We need an air-powered parallel gripper with two jaws for the robot arms in our customers' assembly cells. It picks up parts of up to 2.1 kg, mostly from the outside, and a part mustn't fall when somebody pulls the air line. Each jaw should move 8 mm. At 6 bar I want 570 N of grip, both jaws added together, measured at the finger faces. With no air it should still squeeze with at least 120 N. Plant air sags to 4 bar and can reach 6.5, and the gripper has to work over that whole range. A full stroke should take no more than 0.1 s. Fingers get knocked and pulled, so each jaw must take 1,500 N straight out of the gripper.

Keep it inside 110 x 50 x 80 mm (jaw travel x thickness x height), not counting hose fittings, which may stand out another 20 mm. Mass no more than 700 g. The cells are dry and indoors with a little dust, 5 to 80 °C. It has to fit what customers already own. The arm adapters have four screws on 52 x 32 mm, located by 8 mm sleeves on one diagonal or by two 4 mm dowels 52 mm apart. Some adapters feed air through the face, at two points 37 mm apart and 12 mm off centre; everyone else uses M5 fittings and 4 mm tube. The fingers take two M5 screws 16 mm apart with 8 mm centring sleeves, and the inner screws of the two fingers are 37 mm apart when closed. Customers want to sense open and closed with either 4 mm round magnetic switches or M8 inductive ones.

We expect to sell about 1,500 a year. It's an upper-middle product: people pay for stiff jaws and long life, but it can't be a showpiece. How you make it and who supplies what is up to you.

## Design

**What the numbers ask for**

X is jaw travel, Y thickness, and Z runs from the mounting face to the fingers. Four cases size the gripper:

- Grip: 570 N in all at 6 bar.
- Air failure: stored force must close the jaws, yet 4 bar must still open them.
- A pull of 1,500 N along Z on one jaw.
- One jaw stalled while the other is free, so that one side takes the whole drive.

Holding 2.1 kg takes 2.1 × 9.81 = 20.6 N of friction. At a coefficient of 0.1 that is 206 N of grip, so the grip target governs.

**One piston for two jaws**

| Choice | Alternative | Why it loses |
|---|---|---|
| Wedge with a slanted wing for each jaw | Levers with pins | A 5 mm pin bearing over 10 mm at 285 N sees about 650 MPa of line contact; a wing face sees 15 MPa |
| Wings at 40° from Z | 50° | Before guide friction the wedge passes on 0.68 of the piston force instead of 0.98, so 30% of the grip goes |
| | 30° | More grip, but 14.0 mm of piston travel instead of 9.6; cylinder and wedge room each grow 4.4 mm |
| Oval bore, 39.5 x 29.5 mm | Round bore of equal area, 35.3 mm | Gripper 5.8 mm thicker and up to 80 g heavier, which uses nearly all the allowance |
| Two nested springs | One spring, 23.8 mm outside | 2.6 mm wire reaches about 1,160 MPa, against 960 MPa in the pair; 2.8 mm wire is solid at 25.3 mm, before the 23.7 mm open length |
| Three guide ribs a side | One rib a side | Three times the pressure at 1,500 N |

A jaw moves tan 40° = 0.839 mm per millimetre of piston, so 8 mm takes 9.53 mm. The wing's play would leave only 7.95 mm of that, so the piston travels 9.63 mm, which is worth 8.08 mm.

**Air and springs against friction**

The bore has 978 mm² below the piston and 900 mm² on the stem side. At 6 bar, air closes with 0.6 × 900 = 540 N. The springs are 57.3 mm long free and have a joint rate of 9.6 N/mm. They add 231 N closed, at 33.3 mm, and 324 N open. They are wound to opposite hands so their coils cannot mesh.

I estimate 40 N of seal friction, and that 0.74 of the rest arrives as grip with a friction coefficient of 0.1. Both need testing.

- Closed: (540 + 231 − 40) × 0.74 = 541 N.
- Open: (540 + 324 − 40) × 0.74 = 610 N.
- Springs alone, closed, with 12 N off for tolerance: (231 − 12 − 40) × 0.74 = 132 N.
- Opening at 4 bar: 0.4 × 978 = 391 N against 324 + 12 + 40 = 376 N.

Stronger springs would lift the closed grip but would stop the gripper opening at 4 bar.

**Jaws that stay in their guides**

Each jaw has a 14.4 mm core and three ribs a side, 3.2 mm deep with 15° flanks. It is 39.2 mm long and stays inside the 96 mm head even when open. The outer half of each flank bears: 1,500 / (6 × 1.6 × 39.2) = 4 MPa on average. The finger load sits 6.4 mm off the jaw's centre, which raises the outer end to about 8 MPa. About 0.03 mm of play remains after coating.

The wing's outer face pushes the jaw open. Its inner face pulls on 3 mm lips in the jaw to close it. The wing's play costs 0.05 mm of jaw movement on reversal.

**Keeping an oval piston straight**

The piston clears the bore by 0.25 mm all round; only its seal and a PTFE band touch. Two flats on the stem clock it to the wedge. The 10 mm stem runs in a polymer bush. If one jaw stalls fully open at 6 bar, about 840 N acts across the wedge, and 5% more at 6.5 bar. I estimate 19 MPa on the bush, which bears 80, and 9 MPa on the band, which bears 15. Both limits fall with heat and have to be checked for 80 °C. A pad under the piston is the closed stop; its hub meets the bush's boss when open.

**Splitting the cylinder**

The bore lies wholly in a separate housing, so no joint crosses the piston seal's path. A tongue on the housing enters the body, and a moulded gasket seals the chamber and three air passages. Air and springs part the joint with at most 0.65 × 1,142 + 231 = 973 N, or 243 N for each M4 screw. When the adapter's screws enter the housing from below, a pull on one jaw crosses this joint too. With the jaw open, tilting about the joint's far edge adds 1,500 × 66 / (2 × 46) = 1,076 N to each near screw, at most 1.3 kN in all, which an M4 screw bears.

**Pieces and processes**

At 1,500 a year, casting dies for the large pieces would not pay, so they are milled from bar.

| Piece | Material | Process and what it asks |
|---|---|---|
| Body | Aluminium 7075-T6 | Milled, guide grooves broached right through, hard anodised with fits plugged |
| Spring housing | Aluminium 7075-T6 | Milled, bore open at one end for polishing, hard anodised |
| Piston | Aluminium 7075-T6 | Milled, anodised |
| Base jaws, wedge hook | 16MnCr5 | Milled, case hardened, ground; jaw ribs broached first |
| Springs | Spring steel | Coiled, ends ground, shot peened, preset |
| Gasket | NBR | Moulded |
| Centring sleeves | Stainless 420 | Turned, hardened, ground |
| Centre cover | Stainless 304 | Laser cut, countersunk |
| Switch cams | 11SMnPb30 | Milled, blackened |
| Switch stop | Aluminium 7075-T6 | Milled, anodised |
| Label | PET | Die cut |

Aluminium makes up over half the mass; in steel those pieces would weigh 2.8 times as much and break the 700 g limit. Screws, bush, band, O-rings, magnets, plugs and elbows are bought.

**Ports and switches**

The M5 ports are repeated on the back, and M3 feeds in the mounting face match the adapters; spare ones are plugged. A further M5 port lets purge air into the guides. There is no wiring inside. Two magnets in the piston pass under grooves for 4 mm switches. A steel cam under each jaw passes over a bore for an M8 switch, one set for closed and one for open. An M3 set screw from each end of the head clamps the M8 switch in its bore; the switch's own nut, 15 mm over its corners, cannot turn in the 13.2 mm flute below. A clamped stop in one groove marks a magnetic switch's place.

**Assembly and service**

1. Fit bush, two sleeves and stem seal to the body.
2. Slide in the jaws with their cams, hold them apart and lower the wedge between them.
3. Turn the body over; add gasket, springs and piston. A fixture holds the piston down until its M5 screw is tight.
4. Fit the housing with four screws, then cover, plugs, switch stop, label, elbows and finger sleeve.

Five more centring sleeves come loose in the box, three for the fingers and two for the adapter, with two 4 mm dowels and two brass-tipped M3 x 6 set screws for M8 switches.

Before any service, support the part, keep hands clear of the jaws and let the shut-in air out with the hand vent, which isn't in the model yet. With the housing off, the wedge rests on the floor of its well and holds the springs in. Only the piston screw needs the fixture again.

**Check against the brief**

| Target | Verdict |
|---|---|
| 8 mm per jaw | Met as drawn: 8.08 − 0.05 = 8.03 mm once the wing's play is taken off; tolerances on the piston's travel may cost only 0.03 mm, and have to be worked out |
| 570 N at 6 bar | Missed fully closed, at an estimated 541 N; with 12 N off for tolerance, reached once each jaw is about 4.5 mm open. The bore must grow to leave at least 986 mm² on the stem side, as (0.6 × 986 + 231 − 12 − 40) × 0.74 = 570 N, and the gasket, switch grooves and air passages round it have to be laid out again. To be tested |
| 120 N without air | Estimated 132 N; to be tested |
| 4 to 6.5 bar | Opening at 4 bar isn't shown: the estimate leaves only 15 N to spare, which 0.16 bar lost in a valve on the opening inlet would use up. The larger bore gives 0.4 × (986 + 78) = 426 N against 376 N; to be tested, also with 6.5 bar shut in on the closing side |
| 2.1 kg, also when air fails | From outside at 4 bar, an estimated (360 + 231 − 12 − 40) × 0.74 = 399 N, so 40 N of friction at 0.1 against 20.6 N at rest; the arm's acceleration has to be added, and the grip tested. From inside, missed: fully open at 4 bar, 15 × 0.74 = 11 N of grip is left. Without air, missed at 0.1: the springs give only 13 N |
| 1,500 N per jaw | Met: about 8 MPa at the worst end of the guide, where 7075-T6 yields above 400; at most 1.3 kN on a housing screw, whose proof load is about 4 kN |
| Stroke in 0.1 s | Needs 96 mm/s at the piston; to be tested |
| 110 x 50 x 80 mm | Met: 96 x 42 x 69.4 mm with the finger sleeve; the larger bore may need some of the 8 mm left in thickness |
| Fittings within 20 mm | Met by the elbows, 15.9 mm; with the check valve, to be tested |
| 700 g | Met as drawn, about 600 g; with the check valve and the larger bore, to be weighed |
| 5 to 80 °C, light dust | Seals bear 100 °C, the bush 130 and the magnets 150; the elbows and check valve must be bought for it. Life of guides and springs to be tested |
| Adapters, fingers, tube, switches | Sizes met; that the switches tell open from closed is to be tested. One finger sleeve is fitted; the other three, the adapter's sleeves and dowels, and the set screws that hold M8 switches come in the box |
| Upper-middle cost | Not costed; quotes for 1,500 a year are needed before release |

A part that falls when the air line is pulled can hurt somebody, so I don't accept these two:

- On springs alone, 2.1 kg needs a friction coefficient of 0.16 or fingers shaped to the part.
- When gripping from inside, the springs work against the air, and the part is released if air fails. Even with air, such parts need fingers shaped to them or a version without springs, at (391 − 40) × 0.74 = 260 N; the buyer has to be asked, as that gives up the 120 N.

The inlet whose air does the gripping, on the gripper or on an adapter that feeds its face, needs a pilot-operated check valve with a hand vent, to shut the air in: the closing inlet for parts held from outside, the opening one for parts held from inside. The valve must be moved when that changes, not doubled: with both inlets shut, air leaking past the piston would cut the springs' grip to (231 − 12 − 0.65 × 78 − 40) × 0.74 = 95 N. Holding time, fit within 20 mm, stroke time and lost pressure, which the bore must make up, have to be tested.

Still open:

- Long fingers load the guides harder and cost grip. I have to ask the buyer for their length and work out the 0.74 for it.
- The guides are open at the ends. Threads for dust plates are there, but the plates are not fitted; they must be if dust wears the guides in the life test.

I have yet to put the valve and the larger bore into the model that follows. Both hold up its release.

design.py (build123d, millimetres) builds the pieces and their assembly, and ends with product, the parts list, where each made piece names the folder of its shop programs. Its other words: bodies: what moves as one, the first standing still; joins: how the copies of a body hold; joints: a tree, each at 0 in the pose drawn; loose: taken away before the rest moves; flexible: thin and springy; stops: copies that meet at the end of a range; loops: pins that close a linkage; springs: their two ends; order: each copy with the way it comes from, and how far; show: about six seconds of the product at work; stands: false if it is held, hung or bolted down; mounted: what a wall, door or bench holds; along: threaded on before the wire is fixed; part_of: the larger machine; in_place: wound, tied or threaded where it sits; yearly: how many are made in a year; spec: the ratings, loads, sizes and flows of such a product; aside: pushed off its place meanwhile; drives: what moves each axis; tools: tool points with their payload. Part 1 of 2:

FILE: design.py
"""Pneumatic two-jaw parallel gripper, size 80, with closing springs.

Sizes use the gripper's own axes: X is the jaws' travel, Y the thickness (ports at +Y), and Z runs
from the mounting face to the jaws. Body, housing, jaw and wedge are dimensioned from that datum,
jaws closed."""
from math import cos, isclose, pi, radians, sin, sqrt, tan
from typing import NamedTuple

from build123d import *


class Bore(NamedTuple):
    """A drilled hole: its full diameter's depth, a thread, a flat floor, a 90 degree mouth."""
    d: float
    depth: float
    tap: float = 0
    tap_depth: float = 0
    flat: bool = False
    mouth: float = 0


def pair(x, y):
    return [(-x, y), (x, y)]


def four(x, y):
    return [(-x, -y), (x, -y), (x, y), (-x, y)]


DRILL_POINT = 140
LEAD_IN = 0.3

# Outside
BLOCK_L, THICK = 63, 42
HEAD_L, SHOULDER_Z, TOP_Z = 96, 38, 66
FRONT = THICK / 2
SLOPE_L, SLOPE_W = 8.5, 4.5
BEVEL_W, BEVEL_ANGLE, BEVEL_BREAK = 5.2, 30, 0.4
BEVEL_H = BEVEL_W * tan(radians(BEVEL_ANGLE))
JOINT_Z, NOTCH_Z, NOTCH_L = 18, 24.5, 43
TONGUE_L, TONGUE_Z = 42.4, 24.4

# Multi-tooth guide
JAW_W, CHANNEL_W, CHANNEL_Z = 14.4, 14.6, 47
RIB_TOP_Z, RIB_PITCH, RIB_COUNT = 57.4, 4.2, 3
RIB_ZS = [RIB_TOP_Z - k * RIB_PITCH for k in reversed(range(RIB_COUNT))]
RIB_ROOT, RIB_OUT, RIB_FLANK = 2.7, 3.2, 15  # the ribs' roots are broached sharp, without a radius
RIB_BEARING = 0.5  # the ground, outer share of a flank; the rest is relieved for the wheel
RIB_LEAD = 2.5
# The coat takes 0.0125 of each flank's play, which leaves the jaw 0.033 in all
FLANK_PLAY, TIP_PLAY = 0.03, 0.15  # a side

# Base jaw
JAW_STROKE = 8.08  # 8 is left once the wing's play is taken off
JAW_NOSE_X, JAW_PAD_X, JAW_END_X = 0.5, 13, 39.7
JAW_BOTTOM_Z, JAW_NOSE_Z, JAW_TOP_Z = 47.2, 64.6, 67
JAW_EDGE = 0.5
FINGER_X, FINGER_PITCH = 18.5, 16
FINGER_AT = [(FINGER_X, 0), (FINGER_X + FINGER_PITCH, 0)]
FINGER_HOLE = Bore(4.2, 12.5, tap=5, tap_depth=10)
SLEEVE_SEAT = Bore(8, 2.6, flat=True, mouth=8.6)  # 8 H7 for centring sleeves; all H7 holes are plugged for anodising
SLEEVE_D, SLEEVE_BORE, SLEEVE_L, SLEEVE_EDGE = 7.995, 5.3, 5, 0.4  # 8 h6, so that housing and fingers slip off
SLEEVE_FOOT_D, SLEEVE_FOOT_L, SLEEVE_LEAD = 8.015, 2.4, 0.8  # 8 n6 at the end with the long lead-in, which sticks in its seat

# Wedge hook: 8.08 mm at each jaw from 8.08 / tan 40 = 9.63 mm at the piston
WEDGE_ANGLE = 40
WEDGE_RATIO = tan(radians(WEDGE_ANGLE))
STROKE = JAW_STROKE / WEDGE_RATIO
WEDGE_W, WEB_W = 11.4, 6
WEDGE_BOTTOM_Z, WEDGE_TOP_Z = 44, 55
WING_TOP_X, WING_TIP_X = 11, 19
WING_T, WING_EDGE, HOOK_GAP, HOOK_R, HOOK_EDGE = 4, 0.5, 3.3, 0.5, 0.3
WING_PLAY, SIDE_PLAY, WEB_PLAY, LIP_PLAY = 0.02, 0.15, 0.6, 0.3
STEM_D, STEM_PLAY, STEM_ROOT_R = 10, 0.03, 0.5
STEM_HOLE = Bore(4.2, 13.5, tap=5, tap_depth=11.5, mouth=5.4)
FLATS_AF, FLATS_PLAY, FLATS_L, FLATS_RAMP = 8, 0.02, 4.3, 30  # they clock the piston; their ramps spare the stem seal
WELL_L, WELL_W, WELL_R, WELL_Z = 42, 14, 4.2, 43.5  # room for the wedge in the channel's floor

# Cylinder: 978 mm2 opens, 900 mm2 closes
BORE_L, BORE_W = 39.5, 29.5
ARC_X = (BORE_L - BORE_W) / 2  # the centres of its round ends
CLOSING_AREA = (BORE_L - BORE_W) * BORE_W + pi * (BORE_W ** 2 - STEM_D ** 2) / 4
RATED_BAR, MOST_BAR = 6, 6.5
FLOOR_Z, ROOF_Z, SEAT_Z = 4, 37, 39.6  # the bore's floor, the chamber's roof, the springs' upper seat
BORE_LEAD, BORE_LEAD_ANGLE = 0.4, 30  # the free piston seal stands 0.3 proud of the bore
CHAMBER_W = 27.5  # the oval in the body, which holds only the springs
BULGE_W, BULGE_R = 35, 9  # the tongue swells round the bore's ends, into scallops in the legs
SCALLOP_W = BULGE_W + NOTCH_L - TONGUE_L

# Piston: only its seal and its guide band touch the bore
PISTON_PLAY, PISTON_H = 0.25, 10.6
PAD_D, PAD_H = 16, 0.5  # the closed stop, which lets air under the piston
RING_CORD, RING_Z, RING_GROOVE_W, RING_GLAND = 2, 3.4, 2.7, 1.7
BAND_W, BAND_T, BAND_Z, BAND_GROOVE_W, BAND_GLAND = 4, 1.55, 7.7, 4.2, 1.6  # guide strip to ISO 10766
BAND_GROOVE_END, BAND_END, RUN_OUT_D = 20, 23, 20  # degrees from the front, where the magnets' land is left
SEAT_D, SEAT_R, POCKET_Z, HUB_D, HUB_Z = 24.5, 0.5, 2.3, 14, 15.8
SOCKET_L, SOCKET_RELIEF = 4, Bore(1.5, 4)  # for the stem's flats
SOCKET_CORNERS = four(sqrt(STEM_D ** 2 - FLATS_AF ** 2) / 2, FLATS_AF / 2)
PISTON_HOLE, PISTON_COUNTERBORE = Bore(5.3, HUB_Z), Bore(9.3, 6.3, flat=True)  # for ISO 4762 M5
PISTON_SCREW_L = 16
SCREW_SEAL_D, SCREW_SEAL_BORE, SCREW_SEAL_T = 8.9, 5.2, 1  # DIN 7603 A 5 x 9
MAGNET_D, MAGNET_L, MAGNET_Z = 3, 1.5, 7.7
MAGNET_HOLE = Bore(3.1, 1.6, flat=True)
STEM_END_Z = FLOOR_Z + HUB_Z - SOCKET_L

# Stem guide: one jaw stalled alone puts 840 N across the wedge, 19 MPa on the bush and 9 MPa on the band
BOSS_Z = FLOOR_Z + HUB_Z + STROKE  # the end of the bush's boss, which is the open stop
BUSH_D, BUSH_L, BUSH_TIGHT, BUSH_PLAY = 11, 10, 0.08, 0.03
BUSH_BORE = STEM_D + BUSH_PLAY + BUSH_TIGHT  # as sold; it closes to 10 E10 as the bush is pressed in
BUSH_SEAT = Bore(BUSH_D, BUSH_L + 0.2, flat=True, mouth=BUSH_D + 2 * LEAD_IN)  # 11 H7
STEM_WAY_D = 10.3  # the gland's lands stand clear of the stem
STEM_CORD, GLAND_D, GLAND_Z, GLAND_W = 1.5, 12.4, 40.5, 2  # for O-ring 10 x 1.5

# Moulded gasket in a closed groove of the body: 2.5 high in a room of 1.9, squeezed by 24% and filling 82%
GASKET_W, GASKET_BEAD, GASKET_H, GASKET_R = 32.3, 1, 2.5, 0.3
GASKET_GROOVE_W, GASKET_GROOVE, GASKET_DEPTH = 32.4, 1.6, 1.8
EYE_D, EYE_SEAT = 4.7, Bore(5, GASKET_DEPTH, flat=True)  # an eye round each air passage
GASKET_Z = (TONGUE_Z + NOTCH_Z + GASKET_DEPTH - GASKET_H) / 2

# Closing springs, one inside the other: 231 N closed, 324 N open
# Valve spring wire, ends ground, shot peened and preset; diameters and forces to EN 15800 grade 1
SPRING_FREE = 57.3
SPRING_Z = FLOOR_Z + POCKET_Z
SPRING_L = SEAT_Z - SPRING_Z
OUTER_SPRING = {"wire": 2.4, "outer": 23.8, "active_coils": 5.5, "hand": "right"}
INNER_SPRING = {"wire": 1.8, "outer": 18, "active_coils": 7.5, "hand": "left"}  # the other hand, so that the coils cannot mesh

# Mounting
MOUNT_X, MOUNT_Y = 26, 16
MOUNT_AT = four(MOUNT_X, MOUNT_Y)
LOCATE_AT = MOUNT_AT[::2]
MOUNT_COUNTERBORE = Bore(7.25, 33, flat=True)  # for ISO 4762 M4
MOUNT_HOLE = Bore(4.2, 16)
MOUNT_THREAD = Bore(4.2, JOINT_Z + 1, tap=5, tap_depth=12)
DOWEL_AT, DOWEL_HOLE = pair(MOUNT_X, 0), Bore(4, 8, flat=True, mouth=4.6)  # 4 H7
DOWEL_PILOT = Bore(3.8, 9)
CROSS_AT = pair(MOUNT_X, SHOULDER_Z)
CROSS_COUNTERBORE, CROSS_HOLE = Bore(9, 24, flat=True), Bore(5.1, THICK + 0.5)  # for ISO 4762 M5
SCREW_AT = four(14.5, 17)
SCREW_NOTCH_W, SCREW_NOTCH_H, SCREW_L = 7.4, 3.1, 30
SCREW_HOLE, SCREW_THREAD = Bore(4.3, 22), Bore(3.3, 12, tap=4, tap_depth=10, mouth=4.4)

# Air: A (-X) opens, B (+X) closes
PORT_X, PORT_Z = 20, 30
PORT_AT, PORT = pair(PORT_X, PORT_Z), Bore(4.2, 12, tap=5, tap_depth=6, mouth=5.4)  # M5
PURGE_AT, PURGE = [(0, 54)], Bore(4.2, 7.5, tap=5, tap_depth=6)  # M5
PURGE_SEAT, PURGE_WAY = Bore(5.6, 1, flat=True), Bore(2, 14)
FEED_X, FEED_Y, WAY_D = 18.5, 12, 2
FEED_AT, FEED = pair(FEED_X, -FEED_Y), Bore(2.5, 7, tap=3, tap_depth=5.2)  # M3 direct feed
WAY_AT = FEED_AT + [(-FEED_X, FEED_Y)]  # passages across the joint
BODY_WAY, HOUSING_WAY = Bore(WAY_D, PORT_Z - NOTCH_Z), Bore(WAY_D, TONGUE_Z - FLOOR_Z - 0.5)
UNDERCUT_A_D, UNDERCUT_B_D, UNDERCUT_W = 12, 11, 2  # from the cylinder to the passages and ports
UNDERCUT_A_AT = [(-14.8, side * 7.7) for side in (-1, 1)]
UNDERCUT_B_AT = [(15.1, side * 6.5) for side in (-1, 1)]
UNDERCUT_B_Z = PORT_Z - UNDERCUT_W / 2
PLUG_L, PLUG_NECK_D, PLUG_SUNK = 4.5, 3.9, 0.1

# Sensing
GROOVE_X, GROOVE_Y, GROOVE_D, GROOVE_MOUTH, GROOVE_END_Z = 3, 19, 4.1, 3.6, 50  # C-slots for 4 mm switches
GROOVE_AT, GROOVE_HOLE = pair(GROOVE_X, GROOVE_Y), Bore(GROOVE_D, GROOVE_END_Z - NOTCH_Z)
STOP_D, STOP_W, STOP_TOP, STOP_L, STOP_Z = 3.95, 3.35, 1.7, 5.4, 26.4
STOP_LIFT = (sqrt(GROOVE_D ** 2 - GROOVE_MOUTH ** 2) - sqrt(STOP_D ** 2 - GROOVE_MOUTH ** 2)) / 2  # clamped under the lips
STOP_SCREW_RISE = 0.15  # its flat tip bears on the groove's round floor
STOP_HOLE = Bore(1.6, 5.5, tap=2, tap_depth=4.7)
SENSOR_X = 37
SENSOR_AT, SENSOR_HOLE = pair(SENSOR_X, 0), Bore(8.2, 9.5)  # for M8 inductive switches
CLAMP_AT, CLAMP_HOLE = [(0, 41)], Bore(2.5, 8, tap=3, tap_depth=7.5, mouth=3.4)  # for the set screws that hold them
FLUTE_D, FLUTE_Z = 13.2, 21.5
NICK_D, NICK_W = 14.5, 0.8  # the relief in which each flute ends
END_PLATE_AT = pair(13, 48)  # dust plates are accessories, and are not fitted
END_HOLE = Bore(2.05, 4.6, tap=2.5, tap_depth=3.8, mouth=3.3)
DOVETAIL_W, DOVETAIL_H, DOVETAIL_ANGLE, DOVETAIL_X = 11, 3.2, 60, 25.5
CAM_L, CAM_W, CAM_H = 5, 10.2, 3
CAM_HOLE = Bore(2.05, 5.5, tap=2.5, tap_depth=4.1)
SET_SCREW_L = 3

# Centre cover and label
COVER_L, COVER_W, COVER_T, COVER_R, COVER_Z, COVER_PLAY = 24.8, 27.5, 2, 4, 64.8, 0.25
COVER_AT = four(8.5, 9.75)
COVER_HOLE, COVER_THREAD = Bore(2.7, COVER_T + 1, mouth=5.6), Bore(2.05, 5.4, tap=2.5, tap_depth=4.7)
LABEL_L, LABEL_W, LABEL_T, LABEL_AT = 24.5, 10, 0.25, (-20.3, 54)
LABEL_PLAY, LABEL_DEPTH = 0.25, 0.4

# Push-in elbows, M5 to 4 mm tube
STUD_L, STUD_BORE, STUD_AF, STUD_D, STUD_H = 3.5, 2.5, 8, 8.8, 6
WASHER_D, WASHER_T, WASHER_GAP = 7.8, 0.6, 0.5
ELBOW_H, NECK_D, COLLAR_D, COLLAR_H = 10.2, 7, 8.2, 1.2
THROAT_D, DOME_R, COLLAR_R, SHOULDER_R = 6.6, 3, 0.5, 1.5
DIMPLE, SEAM = Bore(1.6, 0.3, flat=True), 0.08  # the mould's gate and parting line
BARREL_D, CONE_X, BARREL_X, BARREL_END_X = 10.2, 3.8, 6, 13.2
FERRULE_D, FERRULE_END_X = 9.8, 14.8
BUTTON_D, BUTTON_NECK_D, BUTTON_X, BUTTON_END_X, TUBE_D = 11.4, 6.5, 16, 17.5, 4.2
NIPPLE_D, NIPPLE_L, SKIRT_D, SKIRT_L, BARB_D, BARB_L = 5.5, 3.5, 8.6, 3, 7.1, 1.5
ELBOW_A_TURN, ELBOW_B_TURN = 110, -23

BELOW = (Align.CENTER, Align.CENTER, Align.MAX)
ABOVE = (Align.CENTER, Align.CENTER, Align.MIN)


def from_top(points, z):
    return [Location((x, y, z)) for x, y in points]


def from_base(points, z):
    return [Location((x, y, z), (180, 0, 0)) for x, y in points]


def from_front(points, y=FRONT):
    return [Location((x, y, z), (-90, 0, 0)) for x, z in points]


def from_back(points, y=-FRONT):
    return [Location((x, y, z), (90, 0, 0)) for x, z in points]


def from_ends(points, length):
    return [Location((side * length / 2, y, z), (0, side * 90, 0)) for side in (-1, 1) for y, z in points]


def drill(places, hole):
    """The hole feature: cuts the part being built, down each place's own Z."""
    for place in places:
        with Locations(place):
            Cylinder(hole.d / 2, hole.depth, align=BELOW, mode=Mode.SUBTRACT)
            if hole.tap:
                Cylinder(hole.tap / 2, hole.tap_depth, align=BELOW, mode=Mode.SUBTRACT)
            if hole.mouth:
                Cone(hole.d / 2, hole.mouth / 2, (hole.mouth - hole.d) / 2, align=BELOW, mode=Mode.SUBTRACT)
        if not hole.flat:
            with Locations(place * Pos(0, 0, -hole.depth)):
                Cone(0, hole.d / 2, hole.d / 2 / tan(radians(DRILL_POINT / 2)), align=BELOW, mode=Mode.SUBTRACT)


def circles(part, d):
    """Its round edges of that diameter, from the lowest up."""
    return part.edges().filter_by(GeomType.CIRCLE).filter_by(lambda e: isclose(2 * e.radius, d)).sort_by(Axis.Z)


def rib_outline(z, flank=0, tip=0, root=JAW_W / 2):
    """(y, z) corners of the +Y rib at height z; with play, of its groove."""
    def half(y):
        return RIB_ROOT / 2 + flank - (y - JAW_W / 2) * tan(radians(RIB_FLANK))
    out = JAW_W / 2 + RIB_OUT + tip
    return [(root, z - half(root)), (out, z - half(out)), (out, z + half(out)), (root, z + half(root))]


def guide_section(width, bottom, top, flank=0, tip=0):
    with BuildSketch(Plane.YZ) as section:
        for z in RIB_ZS:
            Polygon(*rib_outline(z, flank, tip), align=None)
        mirror(about=Plane.YZ)
        with Locations((0, bottom)):
            Rectangle(width, top - bottom, align=(Align.CENTER, Align.MIN))
    return section.sketch


def wing_plane(side=1):
    """The outer face of a wing: X runs down the slope, Z out into the jaw."""
    a = radians(WEDGE_ANGLE)
    return Plane((side * WING_TOP_X, 0, WEDGE_TOP_Z), x_dir=(side * sin(a), 0, -cos(a)), z_dir=(side * cos(a), 0, sin(a)))


def head_outline():
    right = [(HEAD_L / 2 - SLOPE_L, -FRONT), (HEAD_L / 2, SLOPE_W - FRONT), (HEAD_L / 2, FRONT - SLOPE_W), (HEAD_L / 2 - SLOPE_L, FRONT)]
    return right + [(-x, -y) for x, y in right]


def jaw_outline():
    tip = JAW_W / 2 + RIB_OUT
    front = [(JAW_END_X, tip), (JAW_NOSE_X + RIB_LEAD, tip), (JAW_NOSE_X, tip - RIB_LEAD)]
    return front + [(x, -y) for x, y in reversed(front)]


def wedge_outline():
    """(x, z) corners of the wedge's head."""
    tip_z = WEDGE_TOP_Z - (WING_TIP_X - WING_TOP_X) / WEDGE_RATIO
    right = [(WING_TIP_X, WEDGE_BOTTOM_Z), (WING_TIP_X, tip_z), (WING_TOP_X, WEDGE_TOP_Z)]
    return right + [(-x, z) for x, z in reversed(right)]


def oval(width, inside=0, z=0):
    """An oval parallel to the bore, at height z; with an inside width, a ring."""
    with BuildSketch(Plane.XY.offset(z)) as shape:
        SlotOverall(width + 2 * ARC_X, width)
        if inside:
            SlotOverall(inside + 2 * ARC_X, inside, mode=Mode.SUBTRACT)
    return shape.sketch


def on_round_end(side, radius, angle):
    """(x, y) so far from the centre of one of the bore's ends, and so many degrees from the front."""
    return side * (ARC_X + radius * sin(radians(angle))), radius * cos(radians(angle))


def band_opening(angle):
    """(x, y) corners of the sector at the front that the guide band leaves free."""
    return [on_round_end(side, radius, angle) for side, radius in ((-1, 0), (1, 0), (1, BORE_W), (-1, BORE_W))]


def tongue_section(width=THICK):
    with BuildSketch() as tongue:
        Rectangle(TONGUE_L, width)
        add(oval(BULGE_W))
        fillet(tongue.vertices().filter_by(lambda v: LEAD_IN < abs(v.Y) < BORE_W / 2), BULGE_R)
    return tongue.sketch


def switch_grooves():
    with BuildSketch() as grooves:
        with Locations(*GROOVE_AT):
            Circle(GROOVE_D / 2)
            Rectangle(GROOVE_MOUTH, GROOVE_D, align=(Align.CENTER, Align.MIN))
    return grooves.sketch


def make_body():
    with BuildPart() as body:
        # Guide head with sloping ends and bevels, on the cylinder block
        with BuildSketch(Plane.XY.offset(SHOULDER_Z)):
            Polygon(*head_outline(), align=None)
        extrude(amount=TOP_Z - SHOULDER_Z)
        with BuildSketch(Plane.YZ):
            Polygon((FRONT, TOP_Z - BEVEL_H), (FRONT, TOP_Z), (FRONT - BEVEL_W, TOP_Z), align=None)
            mirror(about=Plane.YZ)
        extrude(amount=HEAD_L / 2, both=True, mode=Mode.SUBTRACT)
        ridges = body.edges().filter_by(lambda e: e.center().Z > TOP_Z - BEVEL_W and abs(e.center().Y) > FRONT - SLOPE_W)
        chamfer(ridges, BEVEL_BREAK)
        with BuildSketch(Plane.XY.offset(JOINT_Z)):
            Rectangle(BLOCK_L, THICK)
        extrude(amount=SHOULDER_Z - JOINT_Z)
        with Locations((0, 0, NOTCH_Z)):
            Box(NOTCH_L, THICK, NOTCH_Z, align=BELOW, mode=Mode.SUBTRACT)
        extrude(oval(SCALLOP_W), amount=NOTCH_Z, mode=Mode.SUBTRACT)

        # Jaw channel, the wedge's well, the cover's recess
        channel = guide_section(CHANNEL_W, CHANNEL_Z, TOP_Z, FLANK_PLAY, TIP_PLAY)
        extrude(channel, amount=HEAD_L / 2, both=True, mode=Mode.SUBTRACT)
        with BuildSketch(Plane.XY.offset(WELL_Z)):
            RectangleRounded(WELL_L, WELL_W, WELL_R)
        extrude(amount=CHANNEL_Z - WELL_Z, mode=Mode.SUBTRACT)
        with BuildSketch(Plane.XY.offset(COVER_Z)):
            RectangleRounded(COVER_L + 2 * COVER_PLAY, COVER_W + 2 * COVER_PLAY, COVER_R + COVER_PLAY)
        extrude(amount=COVER_T, mode=Mode.SUBTRACT)
        drill(from_top(COVER_AT, COVER_Z), COVER_THREAD)

        # Spring chamber and seat round the boss for the stem's bush
        extrude(oval(CHAMBER_W), amount=ROOF_Z, mode=Mode.SUBTRACT)
        Cylinder(SEAT_D / 2, SEAT_Z, align=ABOVE, mode=Mode.SUBTRACT)
        with Locations((0, 0, BOSS_Z)):
            Cylinder(HUB_D / 2, SEAT_Z - BOSS_Z, align=ABOVE)
        end, root = circles(body, HUB_D)
        fillet(root, SEAT_R)
        chamfer(end, LEAD_IN)
        drill(from_base([(0, 0)], BOSS_Z), BUSH_SEAT)
        drill(from_top([(0, 0)], WELL_Z), Bore(STEM_WAY_D, WELL_Z - ROOF_Z, flat=True, mouth=STEM_WAY_D + 2 * LEAD_IN))
        with Locations((0, 0, GLAND_Z)):
            Cylinder(GLAND_D / 2, GLAND_W, align=ABOVE, mode=Mode.SUBTRACT)

        # The gasket's groove
        extrude(oval(GASKET_GROOVE_W, GASKET_GROOVE_W - 2 * GASKET_GROOVE, NOTCH_Z), amount=GASKET_DEPTH, mode=Mode.SUBTRACT)
        drill(from_base(WAY_AT, NOTCH_Z), EYE_SEAT)

        # Air
        drill(from_front(PORT_AT), PORT)
        drill(from_back(PORT_AT), PORT)
        drill(from_base(WAY_AT, NOTCH_Z), BODY_WAY)
        with Locations(*from_top(UNDERCUT_B_AT, UNDERCUT_B_Z)):
            Cylinder(UNDERCUT_B_D / 2, UNDERCUT_W, align=ABOVE, mode=Mode.SUBTRACT)
        for step in (PURGE_SEAT, PURGE, PURGE_WAY):
            drill(from_front(PURGE_AT), step)

        # Mounting
        drill(from_top(MOUNT_AT, TOP_Z), MOUNT_COUNTERBORE)
        drill(from_base(MOUNT_AT, JOINT_Z), MOUNT_HOLE)
        drill(from_base(LOCATE_AT, JOINT_Z) + from_back(CROSS_AT), SLEEVE_SEAT)
        drill(from_front(CROSS_AT), CROSS_COUNTERBORE)
        drill(from_front(CROSS_AT), CROSS_HOLE)
        drill(from_base(SCREW_AT, NOTCH_Z), SCREW_THREAD)

        # Switch grooves, sensor bores and flutes, threads for clamp screws and dust plates
        drill(from_base(GROOVE_AT, NOTCH_Z), GROOVE_HOLE)
        extrude(switch_grooves(), amount=GROOVE_END_Z, mode=Mode.SUBTRACT)
        with Locations(*from_front(pair(GROOVE_X, GROOVE_END_Z), GROOVE_Y)):
            Cylinder(GROOVE_MOUTH / 2, GROOVE_D, align=ABOVE, mode=Mode.SUBTRACT)
            Sphere(GROOVE_MOUTH / 2, mode=Mode.SUBTRACT)
        drill(from_base(SENSOR_AT, SHOULDER_Z), SENSOR_HOLE)
        with Locations(*SENSOR_AT):
            Cylinder(FLUTE_D / 2, FLUTE_Z, align=ABOVE, mode=Mode.SUBTRACT)
        with Locations(*from_top(SENSOR_AT, FLUTE_Z)):
            Cylinder(NICK_D / 2, NICK_W, align=BELOW, mode=Mode.SUBTRACT)
        drill(from_ends(CLAMP_AT, HEAD_L), CLAMP_HOLE)
        drill(from_ends(END_PLATE_AT, HEAD_L), END_HOLE)

        # The label's recess
        with BuildSketch(*from_front([LABEL_AT])):
            SlotOverall(LABEL_L + 2 * LABEL_PLAY, LABEL_W + 2 * LABEL_PLAY)
        extrude(amount=-LABEL_DEPTH, mode=Mode.SUBTRACT)
    return body.part


def make_spring_housing():
    with BuildPart() as housing:
        Box(BLOCK_L, THICK, JOINT_Z, align=ABOVE)
        extrude(tongue_section(), amount=TONGUE_Z)

        # The piston's bore, polished to Ra 0.3, with a lead-in for its seal
        extrude(oval(BORE_W, z=FLOOR_Z), amount=TONGUE_Z, mode=Mode.SUBTRACT)
        land = housing.faces().sort_by(Axis.Z)[-1]
        chamfer(land.inner_wires()[0].edges(), BORE_LEAD, BORE_LEAD / tan(radians(BORE_LEAD_ANGLE)), reference=land)

        # Air
        drill(from_top(WAY_AT, TONGUE_Z), HOUSING_WAY)
        drill(from_base(FEED_AT, 0), FEED)
        with Locations(*from_top(UNDERCUT_A_AT, FLOOR_Z)):
            Cylinder(UNDERCUT_A_D / 2, UNDERCUT_W, align=ABOVE, mode=Mode.SUBTRACT)

        # Its own four screws, in notches open to front and back
        drill(from_top(SCREW_AT, TONGUE_Z), SCREW_HOLE)
        with BuildSketch():
            for x, y in SCREW_AT:
                SlotCenterPoint((x, FRONT if y > 0 else -FRONT), (x, y), SCREW_NOTCH_W)
        extrude(amount=SCREW_NOTCH_H, mode=Mode.SUBTRACT)

        # Mounting face
        drill(from_base(MOUNT_AT, 0), MOUNT_THREAD)
        drill(from_base(LOCATE_AT, 0) + from_top(LOCATE_AT, JOINT_Z), SLEEVE_SEAT)
        drill(from_base(DOWEL_AT, 0), DOWEL_PILOT)
        drill(from_base(DOWEL_AT, 0), DOWEL_HOLE)

        extrude(switch_grooves(), amount=TONGUE_Z, mode=Mode.SUBTRACT)
        with Locations(*SENSOR_AT):
            Cylinder(FLUTE_D / 2, JOINT_Z, align=ABOVE, mode=Mode.SUBTRACT)
    return housing.part


def dovetail_section(height):
    """The cam's slot along the jaw, from its mouth at Z = 0 up to that height."""
    flare = 1 / tan(radians(DOVETAIL_ANGLE))
    mouth = DOVETAIL_W / 2 - DOVETAIL_H * flare
    return [(mouth, 0), (mouth + height * flare, height), (-mouth - height * flare, height), (-mouth, 0)]


def make_base_jaw():
    with BuildPart() as jaw:
        extrude(guide_section(JAW_W, JAW_BOTTOM_Z, JAW_NOSE_Z), amount=JAW_END_X, dir=(1, 0, 0))
        with BuildSketch():
            Polygon(*jaw_outline(), align=None)
        extrude(amount=JAW_TOP_Z, mode=Mode.INTERSECT)

        # Finger pad
        with Locations((JAW_PAD_X, 0, JAW_NOSE_Z)):
            Box(JAW_END_X - JAW_PAD_X, JAW_W, JAW_TOP_Z - JAW_NOSE_Z, align=(Align.MIN, Align.CENTER, Align.MIN))
        chamfer(jaw.edges().group_by(Axis.Z)[-1], JAW_EDGE)
        drill(from_top(FINGER_AT, JAW_TOP_Z), SLEEVE_SEAT)
        drill(from_top(FINGER_AT, JAW_TOP_Z), FINGER_HOLE)

        # Slanted T-slot: the wing's way, the web's way between the lips, and the room for the wedge's core
        slot_w = WEDGE_W + 2 * SIDE_PLAY
        with Locations(wing_plane().offset(WING_PLAY)):
            Box(HEAD_L, slot_w, WING_T + 2 * WING_PLAY, align=BELOW, mode=Mode.SUBTRACT)
            Box(HEAD_L, WEB_W + 2 * WEB_PLAY, THICK, align=BELOW, mode=Mode.SUBTRACT)
        with Locations(wing_plane().offset(LIP_PLAY - WING_T - HOOK_GAP)):
            Box(HEAD_L, slot_w, THICK, align=BELOW, mode=Mode.SUBTRACT)

        # Dovetail for the switch cam
        section = dovetail_section(DOVETAIL_H)
        with BuildSketch(Plane.YZ.offset(DOVETAIL_X)):
            with Locations((0, JAW_BOTTOM_Z)):
                Polygon(*section, align=None)
        extrude(amount=JAW_END_X, mode=Mode.SUBTRACT)
        with Locations((DOVETAIL_X, 0, JAW_BOTTOM_Z)):
            Cone(section[0][0], DOVETAIL_W / 2, DOVETAIL_H, align=ABOVE, mode=Mode.SUBTRACT)
    return jaw.part


def make_wedge_hook():
    with BuildPart() as wedge:
        with BuildSketch(Plane.XZ):
            Polygon(*wedge_outline(), align=None)
        extrude(amount=WEDGE_W / 2, both=True)
        for side in (-1, 1):
            chamfer(wedge.edges().filter_by(Axis((0, 0, 0), wing_plane(side).x_dir)), WING_EDGE)

        # Grooves for the jaws' lips, behind each wing
        for side in (-1, 1):
            groove = wing_plane(side).offset(-WING_T - HOOK_GAP / 2)
            with BuildSketch(Plane(groove.origin, x_dir=groove.z_dir, z_dir=groove.x_dir)):
                with Locations((0, -WEDGE_W / 2), (0, WEDGE_W / 2)):
                    RectangleRounded(HOOK_GAP, WEDGE_W - WEB_W, HOOK_R)
            extrude(amount=WING_TIP_X, both=True, mode=Mode.SUBTRACT)
            hook = wing_plane(side).offset(-WING_T)
            flanks = wedge.edges().filter_by(lambda e: hook.contains(e.center())).group_by(Axis.Y)
            chamfer(flanks[0] + flanks[-1], HOOK_EDGE)

        with Locations((0, 0, STEM_END_Z)):
            Cylinder((STEM_D - STEM_PLAY) / 2, WEDGE_BOTTOM_Z - STEM_END_Z, align=ABOVE)
        end, root = wedge.edges().filter_by(GeomType.CIRCLE).filter_by(lambda e: e.radius > STEM_D / 3).sort_by(Axis.Z)
        fillet(root, STEM_ROOT_R)
        chamfer(end, 2 * LEAD_IN)
        drill(from_base([(0, 0)], STEM_END_Z), STEM_HOLE)

        # Two flats for the piston, parallel to the head's flanks
        flat, ramp_z = (FLATS_AF - FLATS_PLAY) / 2, STEM_END_Z + FLATS_L
        with BuildSketch(Plane.YZ):
            Polygon((flat, STEM_END_Z), (STEM_D / 2, STEM_END_Z), (STEM_D / 2, ramp_z + (STEM_D / 2 - flat) / tan(radians(FLATS_RAMP))), (flat, ramp_z), align=None)
            mirror(about=Plane.YZ)
        extrude(amount=STEM_D, both=True, mode=Mode.SUBTRACT)
    return wedge.part


def make_piston():
    with BuildPart() as piston:
        extrude(oval(BORE_W - 2 * PISTON_PLAY, z=PAD_H), amount=PISTON_H - PAD_H)
        chamfer(piston.edges().filter_by(Plane.XY), LEAD_IN)
        Cylinder(PAD_D / 2, PAD_H, align=ABOVE)

        # Groove for O-ring 31 x 2
        extrude(oval(BORE_W, BORE_W - 2 * RING_GLAND, RING_Z), amount=RING_GROOVE_W / 2, both=True, mode=Mode.SUBTRACT)

        # Groove for the guide band, which runs out on each side of the magnets
        floor = BORE_W / 2 - BAND_GLAND
        with BuildSketch(Plane.XY.offset(BAND_Z)):
            add(oval(BORE_W, 2 * floor))
            Polygon(*band_opening(BAND_GROOVE_END), align=None, mode=Mode.SUBTRACT)
            with Locations(*[on_round_end(side, floor + RUN_OUT_D / 2, BAND_GROOVE_END) for side in (-1, 1)]):
                Circle(RUN_OUT_D / 2)
        extrude(amount=BAND_GROOVE_W / 2, both=True, mode=Mode.SUBTRACT)
        drill(from_front(pair(GROOVE_X, MAGNET_Z), BORE_W / 2 - PISTON_PLAY), MAGNET_HOLE)

        # The springs' pocket round the hub, which spaces the piston down into the housing
        with Locations((0, 0, POCKET_Z)):
            Cylinder(SEAT_D / 2, PISTON_H, align=ABOVE, mode=Mode.SUBTRACT)
            Cylinder(HUB_D / 2, HUB_Z - POCKET_Z, align=ABOVE)
        root, end = circles(piston, HUB_D)
        fillet(root, SEAT_R)
        chamfer([end, circles(piston, SEAT_D)[-1]], LEAD_IN)

        # Socket for the stem and its flats, and the screw's hole
        with BuildSketch(Plane.XY.offset(HUB_Z)):
            Circle(STEM_D / 2)
            Rectangle(STEM_D, FLATS_AF, mode=Mode.INTERSECT)
        extrude(amount=-SOCKET_L, mode=Mode.SUBTRACT)
        chamfer(piston.faces().sort_by(Axis.Z)[-1].inner_wires()[0].edges(), LEAD_IN)
        drill(from_top(SOCKET_CORNERS, HUB_Z), SOCKET_RELIEF)
        for step in (PISTON_COUNTERBORE, PISTON_HOLE):
            drill(from_base([(0, 0)], 0), step)
    return piston.part


def make_centring_sleeve():
    with BuildPart() as sleeve:
        Cylinder(SLEEVE_D / 2, SLEEVE_L, align=ABOVE)
        Cylinder(SLEEVE_FOOT_D / 2, SLEEVE_FOOT_L, align=ABOVE)
        chamfer(circles(sleeve, SLEEVE_D)[-1], SLEEVE_EDGE)
        foot = sleeve.faces().sort_by(Axis.Z)[0]
        chamfer(foot.edges(), SLEEVE_EDGE, SLEEVE_LEAD, reference=foot)
        Hole(SLEEVE_BORE / 2)
    return sleeve.part


def tube(outer, inner, length):
    with BuildPart() as part:
        with BuildSketch():
            Circle(outer / 2)
            Circle(inner / 2, mode=Mode.SUBTRACT)
        extrude(amount=length)
    return part.part


def coil(spring):
    inside = spring["outer"] - 2 * spring["wire"]
    with BuildPart() as part:
        add(tube(spring["outer"], inside, SPRING_L))
        chamfer(circles(part, inside), LEAD_IN)
    return part.part


def make_outer_spring():
    return coil(OUTER_SPRING)


def make_inner_spring():
    return coil(INNER_SPRING)


def make_gasket():
    with BuildPart() as gasket:
        with BuildSketch() as plan:
            add(oval(GASKET_W))
            with Locations(*WAY_AT):
                Circle(EYE_D / 2)
            eyes = circles(plan, EYE_D).vertices()
            fillet([corner for corner in circles(plan, GASKET_W).vertices() if corner in eyes], GASKET_R)
            add(oval(GASKET_W - 2 * GASKET_BEAD), mode=Mode.SUBTRACT)
            with Locations(*WAY_AT):
                Circle(EYE_D / 2 - GASKET_BEAD, mode=Mode.SUBTRACT)
        extrude(amount=GASKET_H)
    return gasket.part


def make_centre_cover():
    with BuildPart() as cover:
        with BuildSketch():
            RectangleRounded(COVER_L, COVER_W, COVER_R)
        extrude(amount=COVER_T)
        drill(from_top(COVER_AT, COVER_T), COVER_HOLE)
    return cover.part


def make_label():
    with BuildPart() as label:
        with BuildSketch():
            SlotOverall(LABEL_L, LABEL_W)
        extrude(amount=LABEL_T)
    return label.part


def make_switch_cam():
    # Its set screw bears on the slot's floor and jacks it into the dovetail's flanks
    with BuildPart() as cam:
        with BuildSketch(Plane.YZ):
            Polygon(*dovetail_section(CAM_H), align=None)
            Rectangle(CAM_W, 2 * CAM_H, mode=Mode.INTERSECT)
        extrude(amount=CAM_L / 2, both=True)
        drill(from_base([(0, 0)], 0), CAM_HOLE)
    return cam.part


def make_switch_stop():
    """Its set screw bears on the groove's floor and jacks it under the groove's lips."""
    with BuildPart() as stop:
        with BuildSketch():
            Circle(STOP_D / 2)
            Rectangle(STOP_W, STOP_D, align=(Align.CENTER, Align.MIN))
            with Locations((0, STOP_TOP)):
                Rectangle(STOP_D, STOP_D, align=(Align.CENTER, Align.MIN), mode=Mode.SUBTRACT)
        extrude(amount=STOP_L / 2, both=True)
        drill(from_front([(0, 0)], STOP_TOP), STOP_HOLE)
    return stop.part


# Bought parts

def hex_socket(z, across_flats):
    with BuildSketch(Plane.XY.offset(z)) as socket:
        RegularPolygon(across_flats / 2, 6, major_radius=False)
    return socket.sketch


def make_socket_screw(d, length, head_d, head_h, key, key_depth):
    with BuildPart() as screw:
        Cylinder(head_d / 2, head_h, align=ABOVE)
        Cylinder(d / 2, length, align=BELOW)
        rims = screw.edges().group_by(Axis.Z)
        chamfer(rims[0] + rims[-1], d / 10)
        extrude(hex_socket(head_h, key), amount=-key_depth, mode=Mode.SUBTRACT)
    return screw.part


def make_countersunk_screw(d, length, key):
    head_d = 2.24 * d  # ISO 10642
    with BuildPart() as screw:
        Cylinder(d / 2, length, align=BELOW)
        chamfer(screw.edges().group_by(Axis.Z)[0], d / 10)
        Cone(d / 2, head_d / 2, (head_d - d) / 2, align=BELOW)
        extrude(hex_socket(0, key), amount=-0.44 * d, mode=Mode.SUBTRACT)
    return screw.part


def make_set_screw(d, length, key):
    with BuildPart() as screw:
        Cylinder(d / 2, length, align=BELOW)
        chamfer(screw.edges().group_by(Axis.Z)[0], 0.12 * d)
        extrude(hex_socket(0, key), amount=-0.4 * length, mode=Mode.SUBTRACT)
    return screw.part


def make_o_ring(bore, cord):
    with BuildPart() as ring:
        Torus((bore + cord) / 2, cord / 2)
    return ring.part


def make_piston_seal():
    radius, straight = (BORE_W - RING_GLAND) / 2, BORE_L - BORE_W
    with BuildPart() as seal:
        for side in (-1, 1):
            with BuildSketch(Plane.YZ.offset(side * straight / 2)):
                with Locations((-side * radius, 0)):
                    Circle(RING_CORD / 2)
            revolve(axis=Axis((side * straight / 2, 0, 0), (0, 0, 1)), revolution_arc=180)
        with BuildSketch(Plane.YZ):
            with Locations(*pair(radius, 0)):
                Circle(RING_CORD / 2)
        extrude(amount=straight / 2, both=True)
    return seal.part


def make_guide_band():
    inside = BORE_W - 2 * BAND_GLAND
    with BuildPart() as band:
        with BuildSketch():
            add(oval(inside + 2 * BAND_T, inside))
            Polygon(*band_opening(BAND_END), align=None, mode=Mode.SUBTRACT)
        extrude(amount=BAND_W / 2, both=True)
    return band.part


def make_stem_bush():
    with BuildPart() as bush:
        Cylinder((BUSH_D + BUSH_TIGHT) / 2, BUSH_L, align=BELOW)
        chamfer(bush.edges().group_by(Axis.Z)[-1], LEAD_IN)
        Hole(BUSH_BORE / 2)
    return bush.part


def make_screw_seal():
    return tube(SCREW_SEAL_D, SCREW_SEAL_BORE, SCREW_SEAL_T)


def make_magnet():
    with BuildPart() as magnet:
        Cylinder(MAGNET_D / 2, MAGNET_L, align=ABOVE)
    return magnet.part


def make_purge_plug():
    neck_h = PURGE_SEAT.depth - PLUG_SUNK
    with BuildPart() as plug:
        Cylinder(PLUG_NECK_D / 2, neck_h, align=BELOW)
        with Locations((0, 0, -neck_h)):
            Cylinder(PURGE.tap / 2, PLUG_L - neck_h, align=BELOW)
        chamfer(plug.edges().group_by(Axis.Z)[0], 2 * LEAD_IN)
        with BuildSketch():  # Torx T10
            Circle(1.4)
            with PolarLocations(1.5, 6):
                Circle(0.5, mode=Mode.SUBTRACT)
        extrude(amount=-2, mode=Mode.SUBTRACT)
    return plug.part


def make_purge_seal():
    return tube(PURGE_SEAT.d, PLUG_NECK_D, PURGE_SEAT.depth - PLUG_SUNK)


def make_elbow_stud():
    with BuildPart() as stud:
        with Locations((0, 0, WASHER_GAP)):
            Cylinder(STUD_D / 2, STUD_H - WASHER_GAP, align=ABOVE)
        chamfer(stud.edges().filter_by(GeomType.CIRCLE), 2 * LEAD_IN)
        extrude(hex_socket(0, STUD_AF), amount=STUD_H, mode=Mode.INTERSECT)
        with Locations((0, 0, WASHER_GAP)):
            Cylinder(PORT.tap / 2, STUD_L + WASHER_GAP, align=BELOW)
        Hole(STUD_BORE / 2)
        drill(from_top([(0, 0)], STUD_H), Bore(NIPPLE_D, NIPPLE_L, flat=True))
    return stud.part


def make_elbow_washer():
    return tube(WASHER_D, PORT.tap, WASHER_T)


def make_elbow_body():
    """About the corner of the air's way: down -Z to the stud, out along +X to the tube."""
    drop = ELBOW_H - STUD_H
    with BuildPart() as elbow:
        with BuildSketch() as barrel:
            Polygon((0, 0), (BARREL_END_X, 0), (BARREL_END_X, BARREL_D / 2), (BARREL_X, BARREL_D / 2), (CONE_X, THROAT_D / 2), (0, THROAT_D / 2), align=None)
            fillet(barrel.vertices().filter_by_position(Axis.X, CONE_X, BARREL_X), SHOULDER_R)
        revolve(axis=Axis.X)
        with BuildSketch(Plane.XZ) as dome:
            Polygon((0, -drop), (COLLAR_D / 2, -drop), (COLLAR_D / 2, COLLAR_H - drop), (NECK_D / 2, COLLAR_H - drop), (NECK_D / 2, NECK_D / 2), (0, NECK_D / 2), align=None)
            fillet(dome.vertices().group_by(Axis.Y)[-1].sort_by(Axis.X)[-1], DOME_R)
            fillet(dome.vertices().group_by(Axis.X)[-1].sort_by(Axis.Y)[-1], COLLAR_R)
        revolve(axis=Axis.Z)
        parting = section(section_by=Plane.XZ, mode=Mode.PRIVATE)
        extrude(parting - offset(parting, -SEAM, mode=Mode.PRIVATE), amount=SEAM, both=True, mode=Mode.SUBTRACT)
        drill(from_top([(0, 0)], NECK_D / 2), DIMPLE)
        with Locations((0, 0, -drop)):
            Cylinder(NIPPLE_D / 2, NIPPLE_L, align=BELOW)
        with Locations((0, 0, STUD_BORE / 2)):
            Cylinder(STUD_BORE / 2, ELBOW_H, align=BELOW, mode=Mode.SUBTRACT)
        mouth = [Location((BARREL_END_X, 0, 0), (0, 90, 0))]
        drill(mouth, Bore(SKIRT_D, SKIRT_L, flat=True))
        drill(mouth, Bore(TUBE_D, BARREL_END_X - CONE_X, flat=True))
        drill(mouth, Bore(WAY_D, BARREL_END_X, flat=True))
    return elbow.part


def make_elbow_ferrule():
    with BuildPart() as ferrule:
        Cylinder(FERRULE_D / 2, FERRULE_END_X - BARREL_END_X, align=ABOVE)
        Cylinder(SKIRT_D / 2, SKIRT_L, align=BELOW)
        Cylinder((BARB_D + LEAD_IN) / 2, SKIRT_L, align=BELOW, mode=Mode.SUBTRACT)
        Hole(BUTTON_NECK_D / 2)
    return ferrule.part


def make_elbow_button():
    with BuildPart() as button:
        with Locations((0, 0, BUTTON_X - BARREL_END_X)):
            Cylinder(BUTTON_D / 2, BUTTON_END_X - BUTTON_X, align=ABOVE)
        fillet(button.edges().group_by(Axis.Z)[-1], 2 * LEAD_IN)
        Cylinder(BUTTON_NECK_D / 2, BUTTON_X - BARREL_END_X, align=ABOVE)
        Cone(BUTTON_NECK_D / 2 - LEAD_IN, BARB_D / 2, BARB_L, align=BELOW)
        Hole(TUBE_D / 2)
        with PolarLocations(0, 2, angular_range=180):  # slits that let the barb spring in
            Box(BUTTON_D, 2 * LEAD_IN, 2 * BARB_L, mode=Mode.SUBTRACT)
    return button.part


LAID = Pos(0, 0, FRONT) * Rot(90, 0, 0)


def at(x, y, z):
    return [x, -z, y + FRONT]

JAW_SIDE, BASE_SIDE = [0, -1, 0], [0, 1, 0]
FRONT_SIDE, BACK_SIDE = [0, 0, 1], [0, 0, -1]
RIGHT, LEFT = [1, 0, 0], [-1, 0, 0]

if __name__ == "__main__":
    jaw, cam, sleeve, magnet = make_base_jaw(), make_switch_cam(), make_centring_sleeve(), make_magnet()
    stud, elbow, ferrule, button = make_elbow_stud(), make_elbow_body(), make_elbow_ferrule(), make_elbow_button()
    washer = make_elbow_washer()
    housing_screw = make_socket_screw(4, SCREW_L, head_d=7, head_h=2.8, key=2.5, key_depth=2.3)
    piston_screw = make_socket_screw(5, PISTON_SCREW_L, head_d=8.5, head_h=5, key=4, key_depth=2.75)
    cover_screw = make_countersunk_screw(2.5, 6, key=1.5)
    cam_screw = make_set_screw(2.5, SET_SCREW_L, key=1.3)
    set_m2, set_m3, set_m5 = make_set_screw(2, SET_SCREW_L, key=0.9), make_set_screw(3, SET_SCREW_L, key=1.5), make_set_screw(5, 4, key=2.5)

    jaws = [LAID, LAID * Rot(0, 0, 180)]
    # The right cam stands over its sensor bore when the jaws are closed, the left one when they are open
    cams = [side * Pos(x, 0, JAW_BOTTOM_Z) for side, x in zip(jaws, (SENSOR_X, SENSOR_X - JAW_STROKE))]
    ports = [LAID * place for place in from_front(PORT_AT)]
    elbows = [port * Pos(0, 0, ELBOW_H) * Rot(0, 0, turn) for port, turn in zip(ports, (ELBOW_A_TURN, ELBOW_B_TURN))]
    mouths = [place * Pos(BARREL_END_X, 0, 0) * Rot(0, 90, 0) for place in elbows]
    magnets = from_front(pair(GROOVE_X, FLOOR_Z + MAGNET_Z), BORE_W / 2 - PISTON_PLAY - MAGNET_HOLE.depth)
    screw_seat = LAID * Pos(0, 0, FLOOR_Z + PISTON_COUNTERBORE.depth - SCREW_SEAL_T)
    purge = LAID * from_front(PURGE_AT)[0]
    stop = LAID * Pos(-GROOVE_X, GROOVE_Y + STOP_LIFT, STOP_Z)

    assembly = Compound(children=[
        LAID * make_body(),  # Body-1
        LAID * make_spring_housing(),  # Spring housing-1
        *[place * jaw for place in jaws],  # Base jaw
        LAID * make_wedge_hook(),  # Wedge hook-1
        LAID * Pos(0, 0, BOSS_Z + BUSH_SEAT.depth) * make_stem_bush(),  # Stem bush-1
        LAID * Pos(0, 0, FLOOR_Z) * make_piston(),  # Piston-1
        screw_seat * Rot(180, 0, 0) * piston_screw,  # Piston screw-1
        screw_seat * make_screw_seal(),  # Screw seal-1
        LAID * Pos(0, 0, FLOOR_Z + RING_Z) * make_piston_seal(),  # Piston seal-1
        LAID * Pos(0, 0, FLOOR_Z + BAND_Z) * make_guide_band(),  # Guide band-1
        LAID * Pos(0, 0, GLAND_Z + GLAND_W / 2) * make_o_ring(STEM_D, STEM_CORD),  # Stem seal-1
        *[LAID * place * magnet for place in magnets],  # Magnet
        LAID * Pos(0, 0, SPRING_Z) * make_outer_spring(),  # Outer spring-1
        LAID * Pos(0, 0, SPRING_Z) * make_inner_spring(),  # Inner spring-1
        LAID * Pos(0, 0, GASKET_Z) * make_gasket(),  # Gasket-1
        *[LAID * place * sleeve for place in from_base(LOCATE_AT, JOINT_Z + SLEEVE_SEAT.depth)],  # Centring sleeve
        LAID * Pos(FINGER_X, 0, JAW_TOP_Z - SLEEVE_SEAT.depth) * sleeve,  # Centring sleeve-3
        *[LAID * place * housing_screw for place in from_base(SCREW_AT, SCREW_NOTCH_H)],  # Housing screw
        LAID * Pos(0, 0, COVER_Z) * make_centre_cover(),  # Centre cover-1
        *[LAID * place * cover_screw for place in from_top(COVER_AT, COVER_Z + COVER_T)],  # Cover screw
        *[place * cam for place in cams],  # Switch cam
        *[place * Pos(0, 0, DOVETAIL_H - SET_SCREW_L) * Rot(180, 0, 0) * cam_screw for place in cams],  # Cam screw
        stop * make_switch_stop(),  # Switch stop-1
        stop * Pos(0, SET_SCREW_L - GROOVE_D / 2 - STOP_LIFT + STOP_SCREW_RISE, 0) * Rot(-90, 0, 0) * set_m2,  # Stop screw-1
        *[LAID * place * set_m3 for place in from_base(FEED_AT, PLUG_SUNK)],  # Base plug
        *[LAID * place * set_m5 for place in from_back(PORT_AT, PLUG_SUNK - FRONT)],  # Back plug
        purge * Pos(0, 0, -PLUG_SUNK) * make_purge_plug(),  # Purge plug-1
        purge * Pos(0, 0, -PURGE_SEAT.depth) * make_purge_seal(),  # Purge plug ring-1
        LAID * from_front([LABEL_AT], FRONT - LABEL_DEPTH)[0] * make_label(),  # Label-1
        *[place * washer for place in ports],  # Elbow washer
        *[place * stud for place in ports],  # Elbow stud
        *[place * elbow for place in elbows],  # Elbow body
        *[place * ferrule for place in mouths],  # Elbow ferrule
        *[place * button for place in mouths],  # Elbow button
    ])

ALLOY, CASE_STEEL = "aluminium 7075-T6", "case-hardening steel 16MnCr5"
HARD_ANODISED = "#b5a276 anodised aluminium"
ELBOW = "push-in elbow fitting M5 for 4 mm tube, 10 bar"
ELBOW_JOINS = [("body", "stud", "press"), ("ferrule", "body", "press"), ("button", "ferrule", "snap")]
PURGE_PLUG = "Torx blanking plug M5 with sealing ring"
CLOSED, OPEN = 0, STROKE
AIR_FORCE, MOST_AIR_FORCE = (round(CLOSING_AREA * bar / 10) for bar in (RATED_BAR, MOST_BAR))
GRIP = 570  # N, the sum of both jaws, closing at 6 bar
WING_WAY = (sin(radians(WEDGE_ANGLE)), cos(radians(WEDGE_ANGLE)))


def thread(male, d, pitch, start, end):
    return [{"male": male, "d": d, "pitch": pitch, "from": [0, 0, start], "to": [0, 0, end]}]


def copies(name, count):
    return [f"{name}-{k + 1}" for k in range(count)]


def put(names, side, travel):
    return {"put": names, "from": side, "travel": travel}


def jaw_steps(k, side):
    steps = [{"put": [f"Base jaw-{k}"]}, put([f"Switch cam-{k}"], side, 20), put([f"Cam screw-{k}"], BASE_SIDE, 10)]
    return [{"group": f"jaw {k}", "steps": steps}, put([f"@jaw {k}"], side, 55)]


product = {
    "name": "Pneumatic two-jaw parallel gripper, size 80, with closing springs",
    "yearly": 1500,
    "pieces": {
        "Body": {"folder": "body", "material": ALLOY, "finish": HARD_ANODISED},
        "Spring housing": {"folder": "spring_housing", "material": ALLOY, "finish": HARD_ANODISED},
        "Base jaw": {"folder": "base_jaw", "material": CASE_STEEL, "finish": "blackened steel"},
        "Wedge hook": {"folder": "wedge_hook", "material": CASE_STEEL, "finish": "steel"},
        "Piston": {"folder": "piston", "material": ALLOY, "finish": "anodised aluminium"},
        "Outer spring": {"folder": "outer_spring", "material": "spring steel", "finish": "steel"},
        "Inner spring": {"folder": "inner_spring", "material": "spring steel", "finish": "steel"},
        "Gasket": {"folder": "gasket", "material": "rubber NBR", "finish": "black rubber"},
        "Centring sleeve": {"folder": "centring_sleeve", "material": "stainless steel 420", "finish": "stainless steel"},
        "Centre cover": {"folder": "centre_cover", "material": "stainless steel 304", "finish": "stainless steel"},
        "Switch cam": {"folder": "switch_cam", "material": "free-cutting steel 11SMnPb30", "finish": "blackened steel"},
        "Switch stop": {"folder": "switch_stop", "material": ALLOY, "finish": "#1c1c1c anodised aluminium"},
        "Label": {"folder": "label", "material": "PET", "finish": "#12508f plastic"},
        "Piston screw": {"bought": "ISO4762 M5x16"},
        "Stem bush": {"bought": "self-lubricating polymer sleeve bearing 10 x 11 x 10, bore E10 once pressed into H7, 80 MPa, 130 C", "material": "PA6-GF30", "finish": "dark grey plastic", "grams": 0.24},
        "Guide band": {"bought": "carbon-filled PTFE guide strip 4 x 1.55, 15 MPa, cut to length", "material": "PTFE", "finish": "dark grey plastic", "grams": 1.1, "flexible": True},
        "Cover screw": {"bought": "ISO10642 M2.5x6", "finish": "stainless steel"},
        "Housing screw": {"bought": "DIN 7984 low-head socket screw M4x30", "material": "steel", "finish": "zinc steel", "grams": 3.4, "threads": thread(True, 4, 0.7, 14 - SCREW_L, -SCREW_L)},
        "Cam screw": {"bought": "ISO4026 M2.5x3"},
        "Stop screw": {"bought": "ISO4026 M2x3", "finish": "stainless steel"},
        "Base plug": {"bought": "ISO4026 M3x3"},
        "Back plug": {"bought": "ISO4026 M5x4"},
        "Piston seal": {"bought": "O-ring 31 x 2 NBR 70", "material": "rubber NBR", "finish": "black rubber", "grams": 0.4},
        "Stem seal": {"bought": "ORING 10x1.5", "material": "rubber NBR"},
        "Screw seal": {"bought": "copper sealing ring DIN 7603 A 5 x 9 x 1", "material": "copper", "finish": "copper", "grams": 0.37},
        "Magnet": {"bought": "MAGNET 3x1.5"},  # grade N42SH, for 150 C
        "Purge plug": {"bought": PURGE_PLUG, "material": "steel", "finish": "zinc steel", "grams": 0.5, "threads": thread(True, 5, 0.8, PLUG_SUNK - PURGE_SEAT.depth, -PLUG_L)},
        "Purge plug ring": {"bought": PURGE_PLUG, "material": "PA6", "finish": "#1f7fb8 plastic", "grams": 0.02},
        "Elbow washer": {"bought": "sealing washer M5, NBR", "material": "rubber NBR", "finish": "black rubber", "grams": 0.02},
        "Elbow stud": {"bought": ELBOW, "material": "brass", "finish": "#6b5844 nickel", "grams": 2.8, "threads": thread(True, 5, 0.8, 0, -STUD_L)},
        "Elbow body": {"bought": ELBOW, "material": "PBT", "finish": "white plastic", "grams": 1.3},
        "Elbow ferrule": {"bought": ELBOW, "material": "stainless steel", "finish": "stainless steel", "grams": 0.5},
        "Elbow button": {"bought": ELBOW, "material": "acetal (POM)", "finish": "#e6ddd6 plastic", "grams": 0.3},
    },
    "bodies": {
        "frame": ["Body-1"],
        "piston": ["Piston-1", "Wedge hook-1", "Piston screw-1", "Piston seal-1", "Guide band-1", "Screw seal-1", *copies("Magnet", 2)],
        "right jaw": ["Base jaw-1", "Switch cam-1", "Cam screw-1"],
        "finger sleeve": ["Centring sleeve-3"],
        "left jaw": ["Base jaw-2", "Switch cam-2", "Cam screw-2"],
    },
    "joins": [
        ["Magnet-1", "Piston-1", "glue"],
        ["Magnet-2", "Piston-1", "glue"],
        ["Label-1", "Body-1", "glue"],
        ["Stem bush-1", "Body-1", "press"],
        # Thread sealant locks and seals the spare ports' plugs
        *[[plug, "Body-1", "glue"] for plug in copies("Back plug", 2)],
        *[[plug, "Spring housing-1", "glue"] for plug in copies("Base plug", 2)],
        # Medium thread locker, which a key undoes
        ["Piston screw-1", "Wedge hook-1", "glue"],
        *[[screw, "Body-1", "glue"] for screw in copies("Housing screw", 4) + copies("Cover screw", 4)],
        *[[f"Cam screw-{k}", f"Switch cam-{k}", "glue"] for k in (1, 2)],
        # Each elbow is sold in one piece; its body swivels on the stud and its button slides
        *[[f"Elbow {a}-{k}", f"Elbow {b}-{k}", how] for k in (1, 2) for a, b, how in ELBOW_JOINS],
    ],
    "joints": [
        {"name": "piston", "type": "slide", "on": "frame", "moves": "piston", "at": at(0, 0, GLAND_Z), "axis": JAW_SIDE, "range": [CLOSED, OPEN]},
        {"name": "right jaw", "type": "slide", "on": "frame", "moves": "right jaw", "at": at(FINGER_X, 0, RIB_ZS[1]), "axis": RIGHT, "range": [0, JAW_STROKE]},
        {"name": "left jaw", "type": "slide", "on": "frame", "moves": "left jaw", "at": at(-FINGER_X, 0, RIB_ZS[1]), "axis": LEFT, "range": [0, JAW_STROKE]},
        # The sleeve's foot sticks in its seat when a finger is changed, and is drawn out with pliers
        {"name": "finger sleeve", "type": "slide", "on": "right jaw", "moves": "finger sleeve", "at": at(FINGER_X, 0, JAW_TOP_Z), "axis": JAW_SIDE, "range": [0, SLEEVE_L], "loose": True},
    ],
    "loops": [
        {"type": "slot", "between": [name, "piston"], "at": at(side * WING_TOP_X, 0, WEDGE_TOP_Z - WING_T / 2 / WING_WAY[0]), "axis": FRONT_SIDE, "along": [side * WING_WAY[0], WING_WAY[1], 0]}
        for name, side in (("right jaw", 1), ("left jaw", -1))
    ],
    "stops": [
        {"joint": "piston", "at": CLOSED, "between": ["Piston-1", "Spring housing-1"]},
        {"joint": "piston", "at": OPEN, "between": ["Piston-1", "Body-1"]},
    ],
    "springs": [{"copy": name, "from": ["piston", at(0, 0, SPRING_Z)], "to": ["frame", at(0, 0, SEAT_Z)]} for name in ("Outer spring-1", "Inner spring-1")],
    # Air on the stem side: 540 N at 6 bar, 585 N at 6.5 bar. Nothing in the gripper is electric.
    "drives": [{"joint": "piston", "by": ["Spring housing-1", "Piston-1"], "rated": AIR_FORCE, "peak": MOST_AIR_FORCE, "speed": 300}],
    # The workpiece hangs between the user's fingers on both jaws
    "tools": [{"on": "Base jaw-1", "at": at(FINGER_X + FINGER_PITCH / 2, 0, JAW_TOP_Z), "payload_kg": 2.1}],
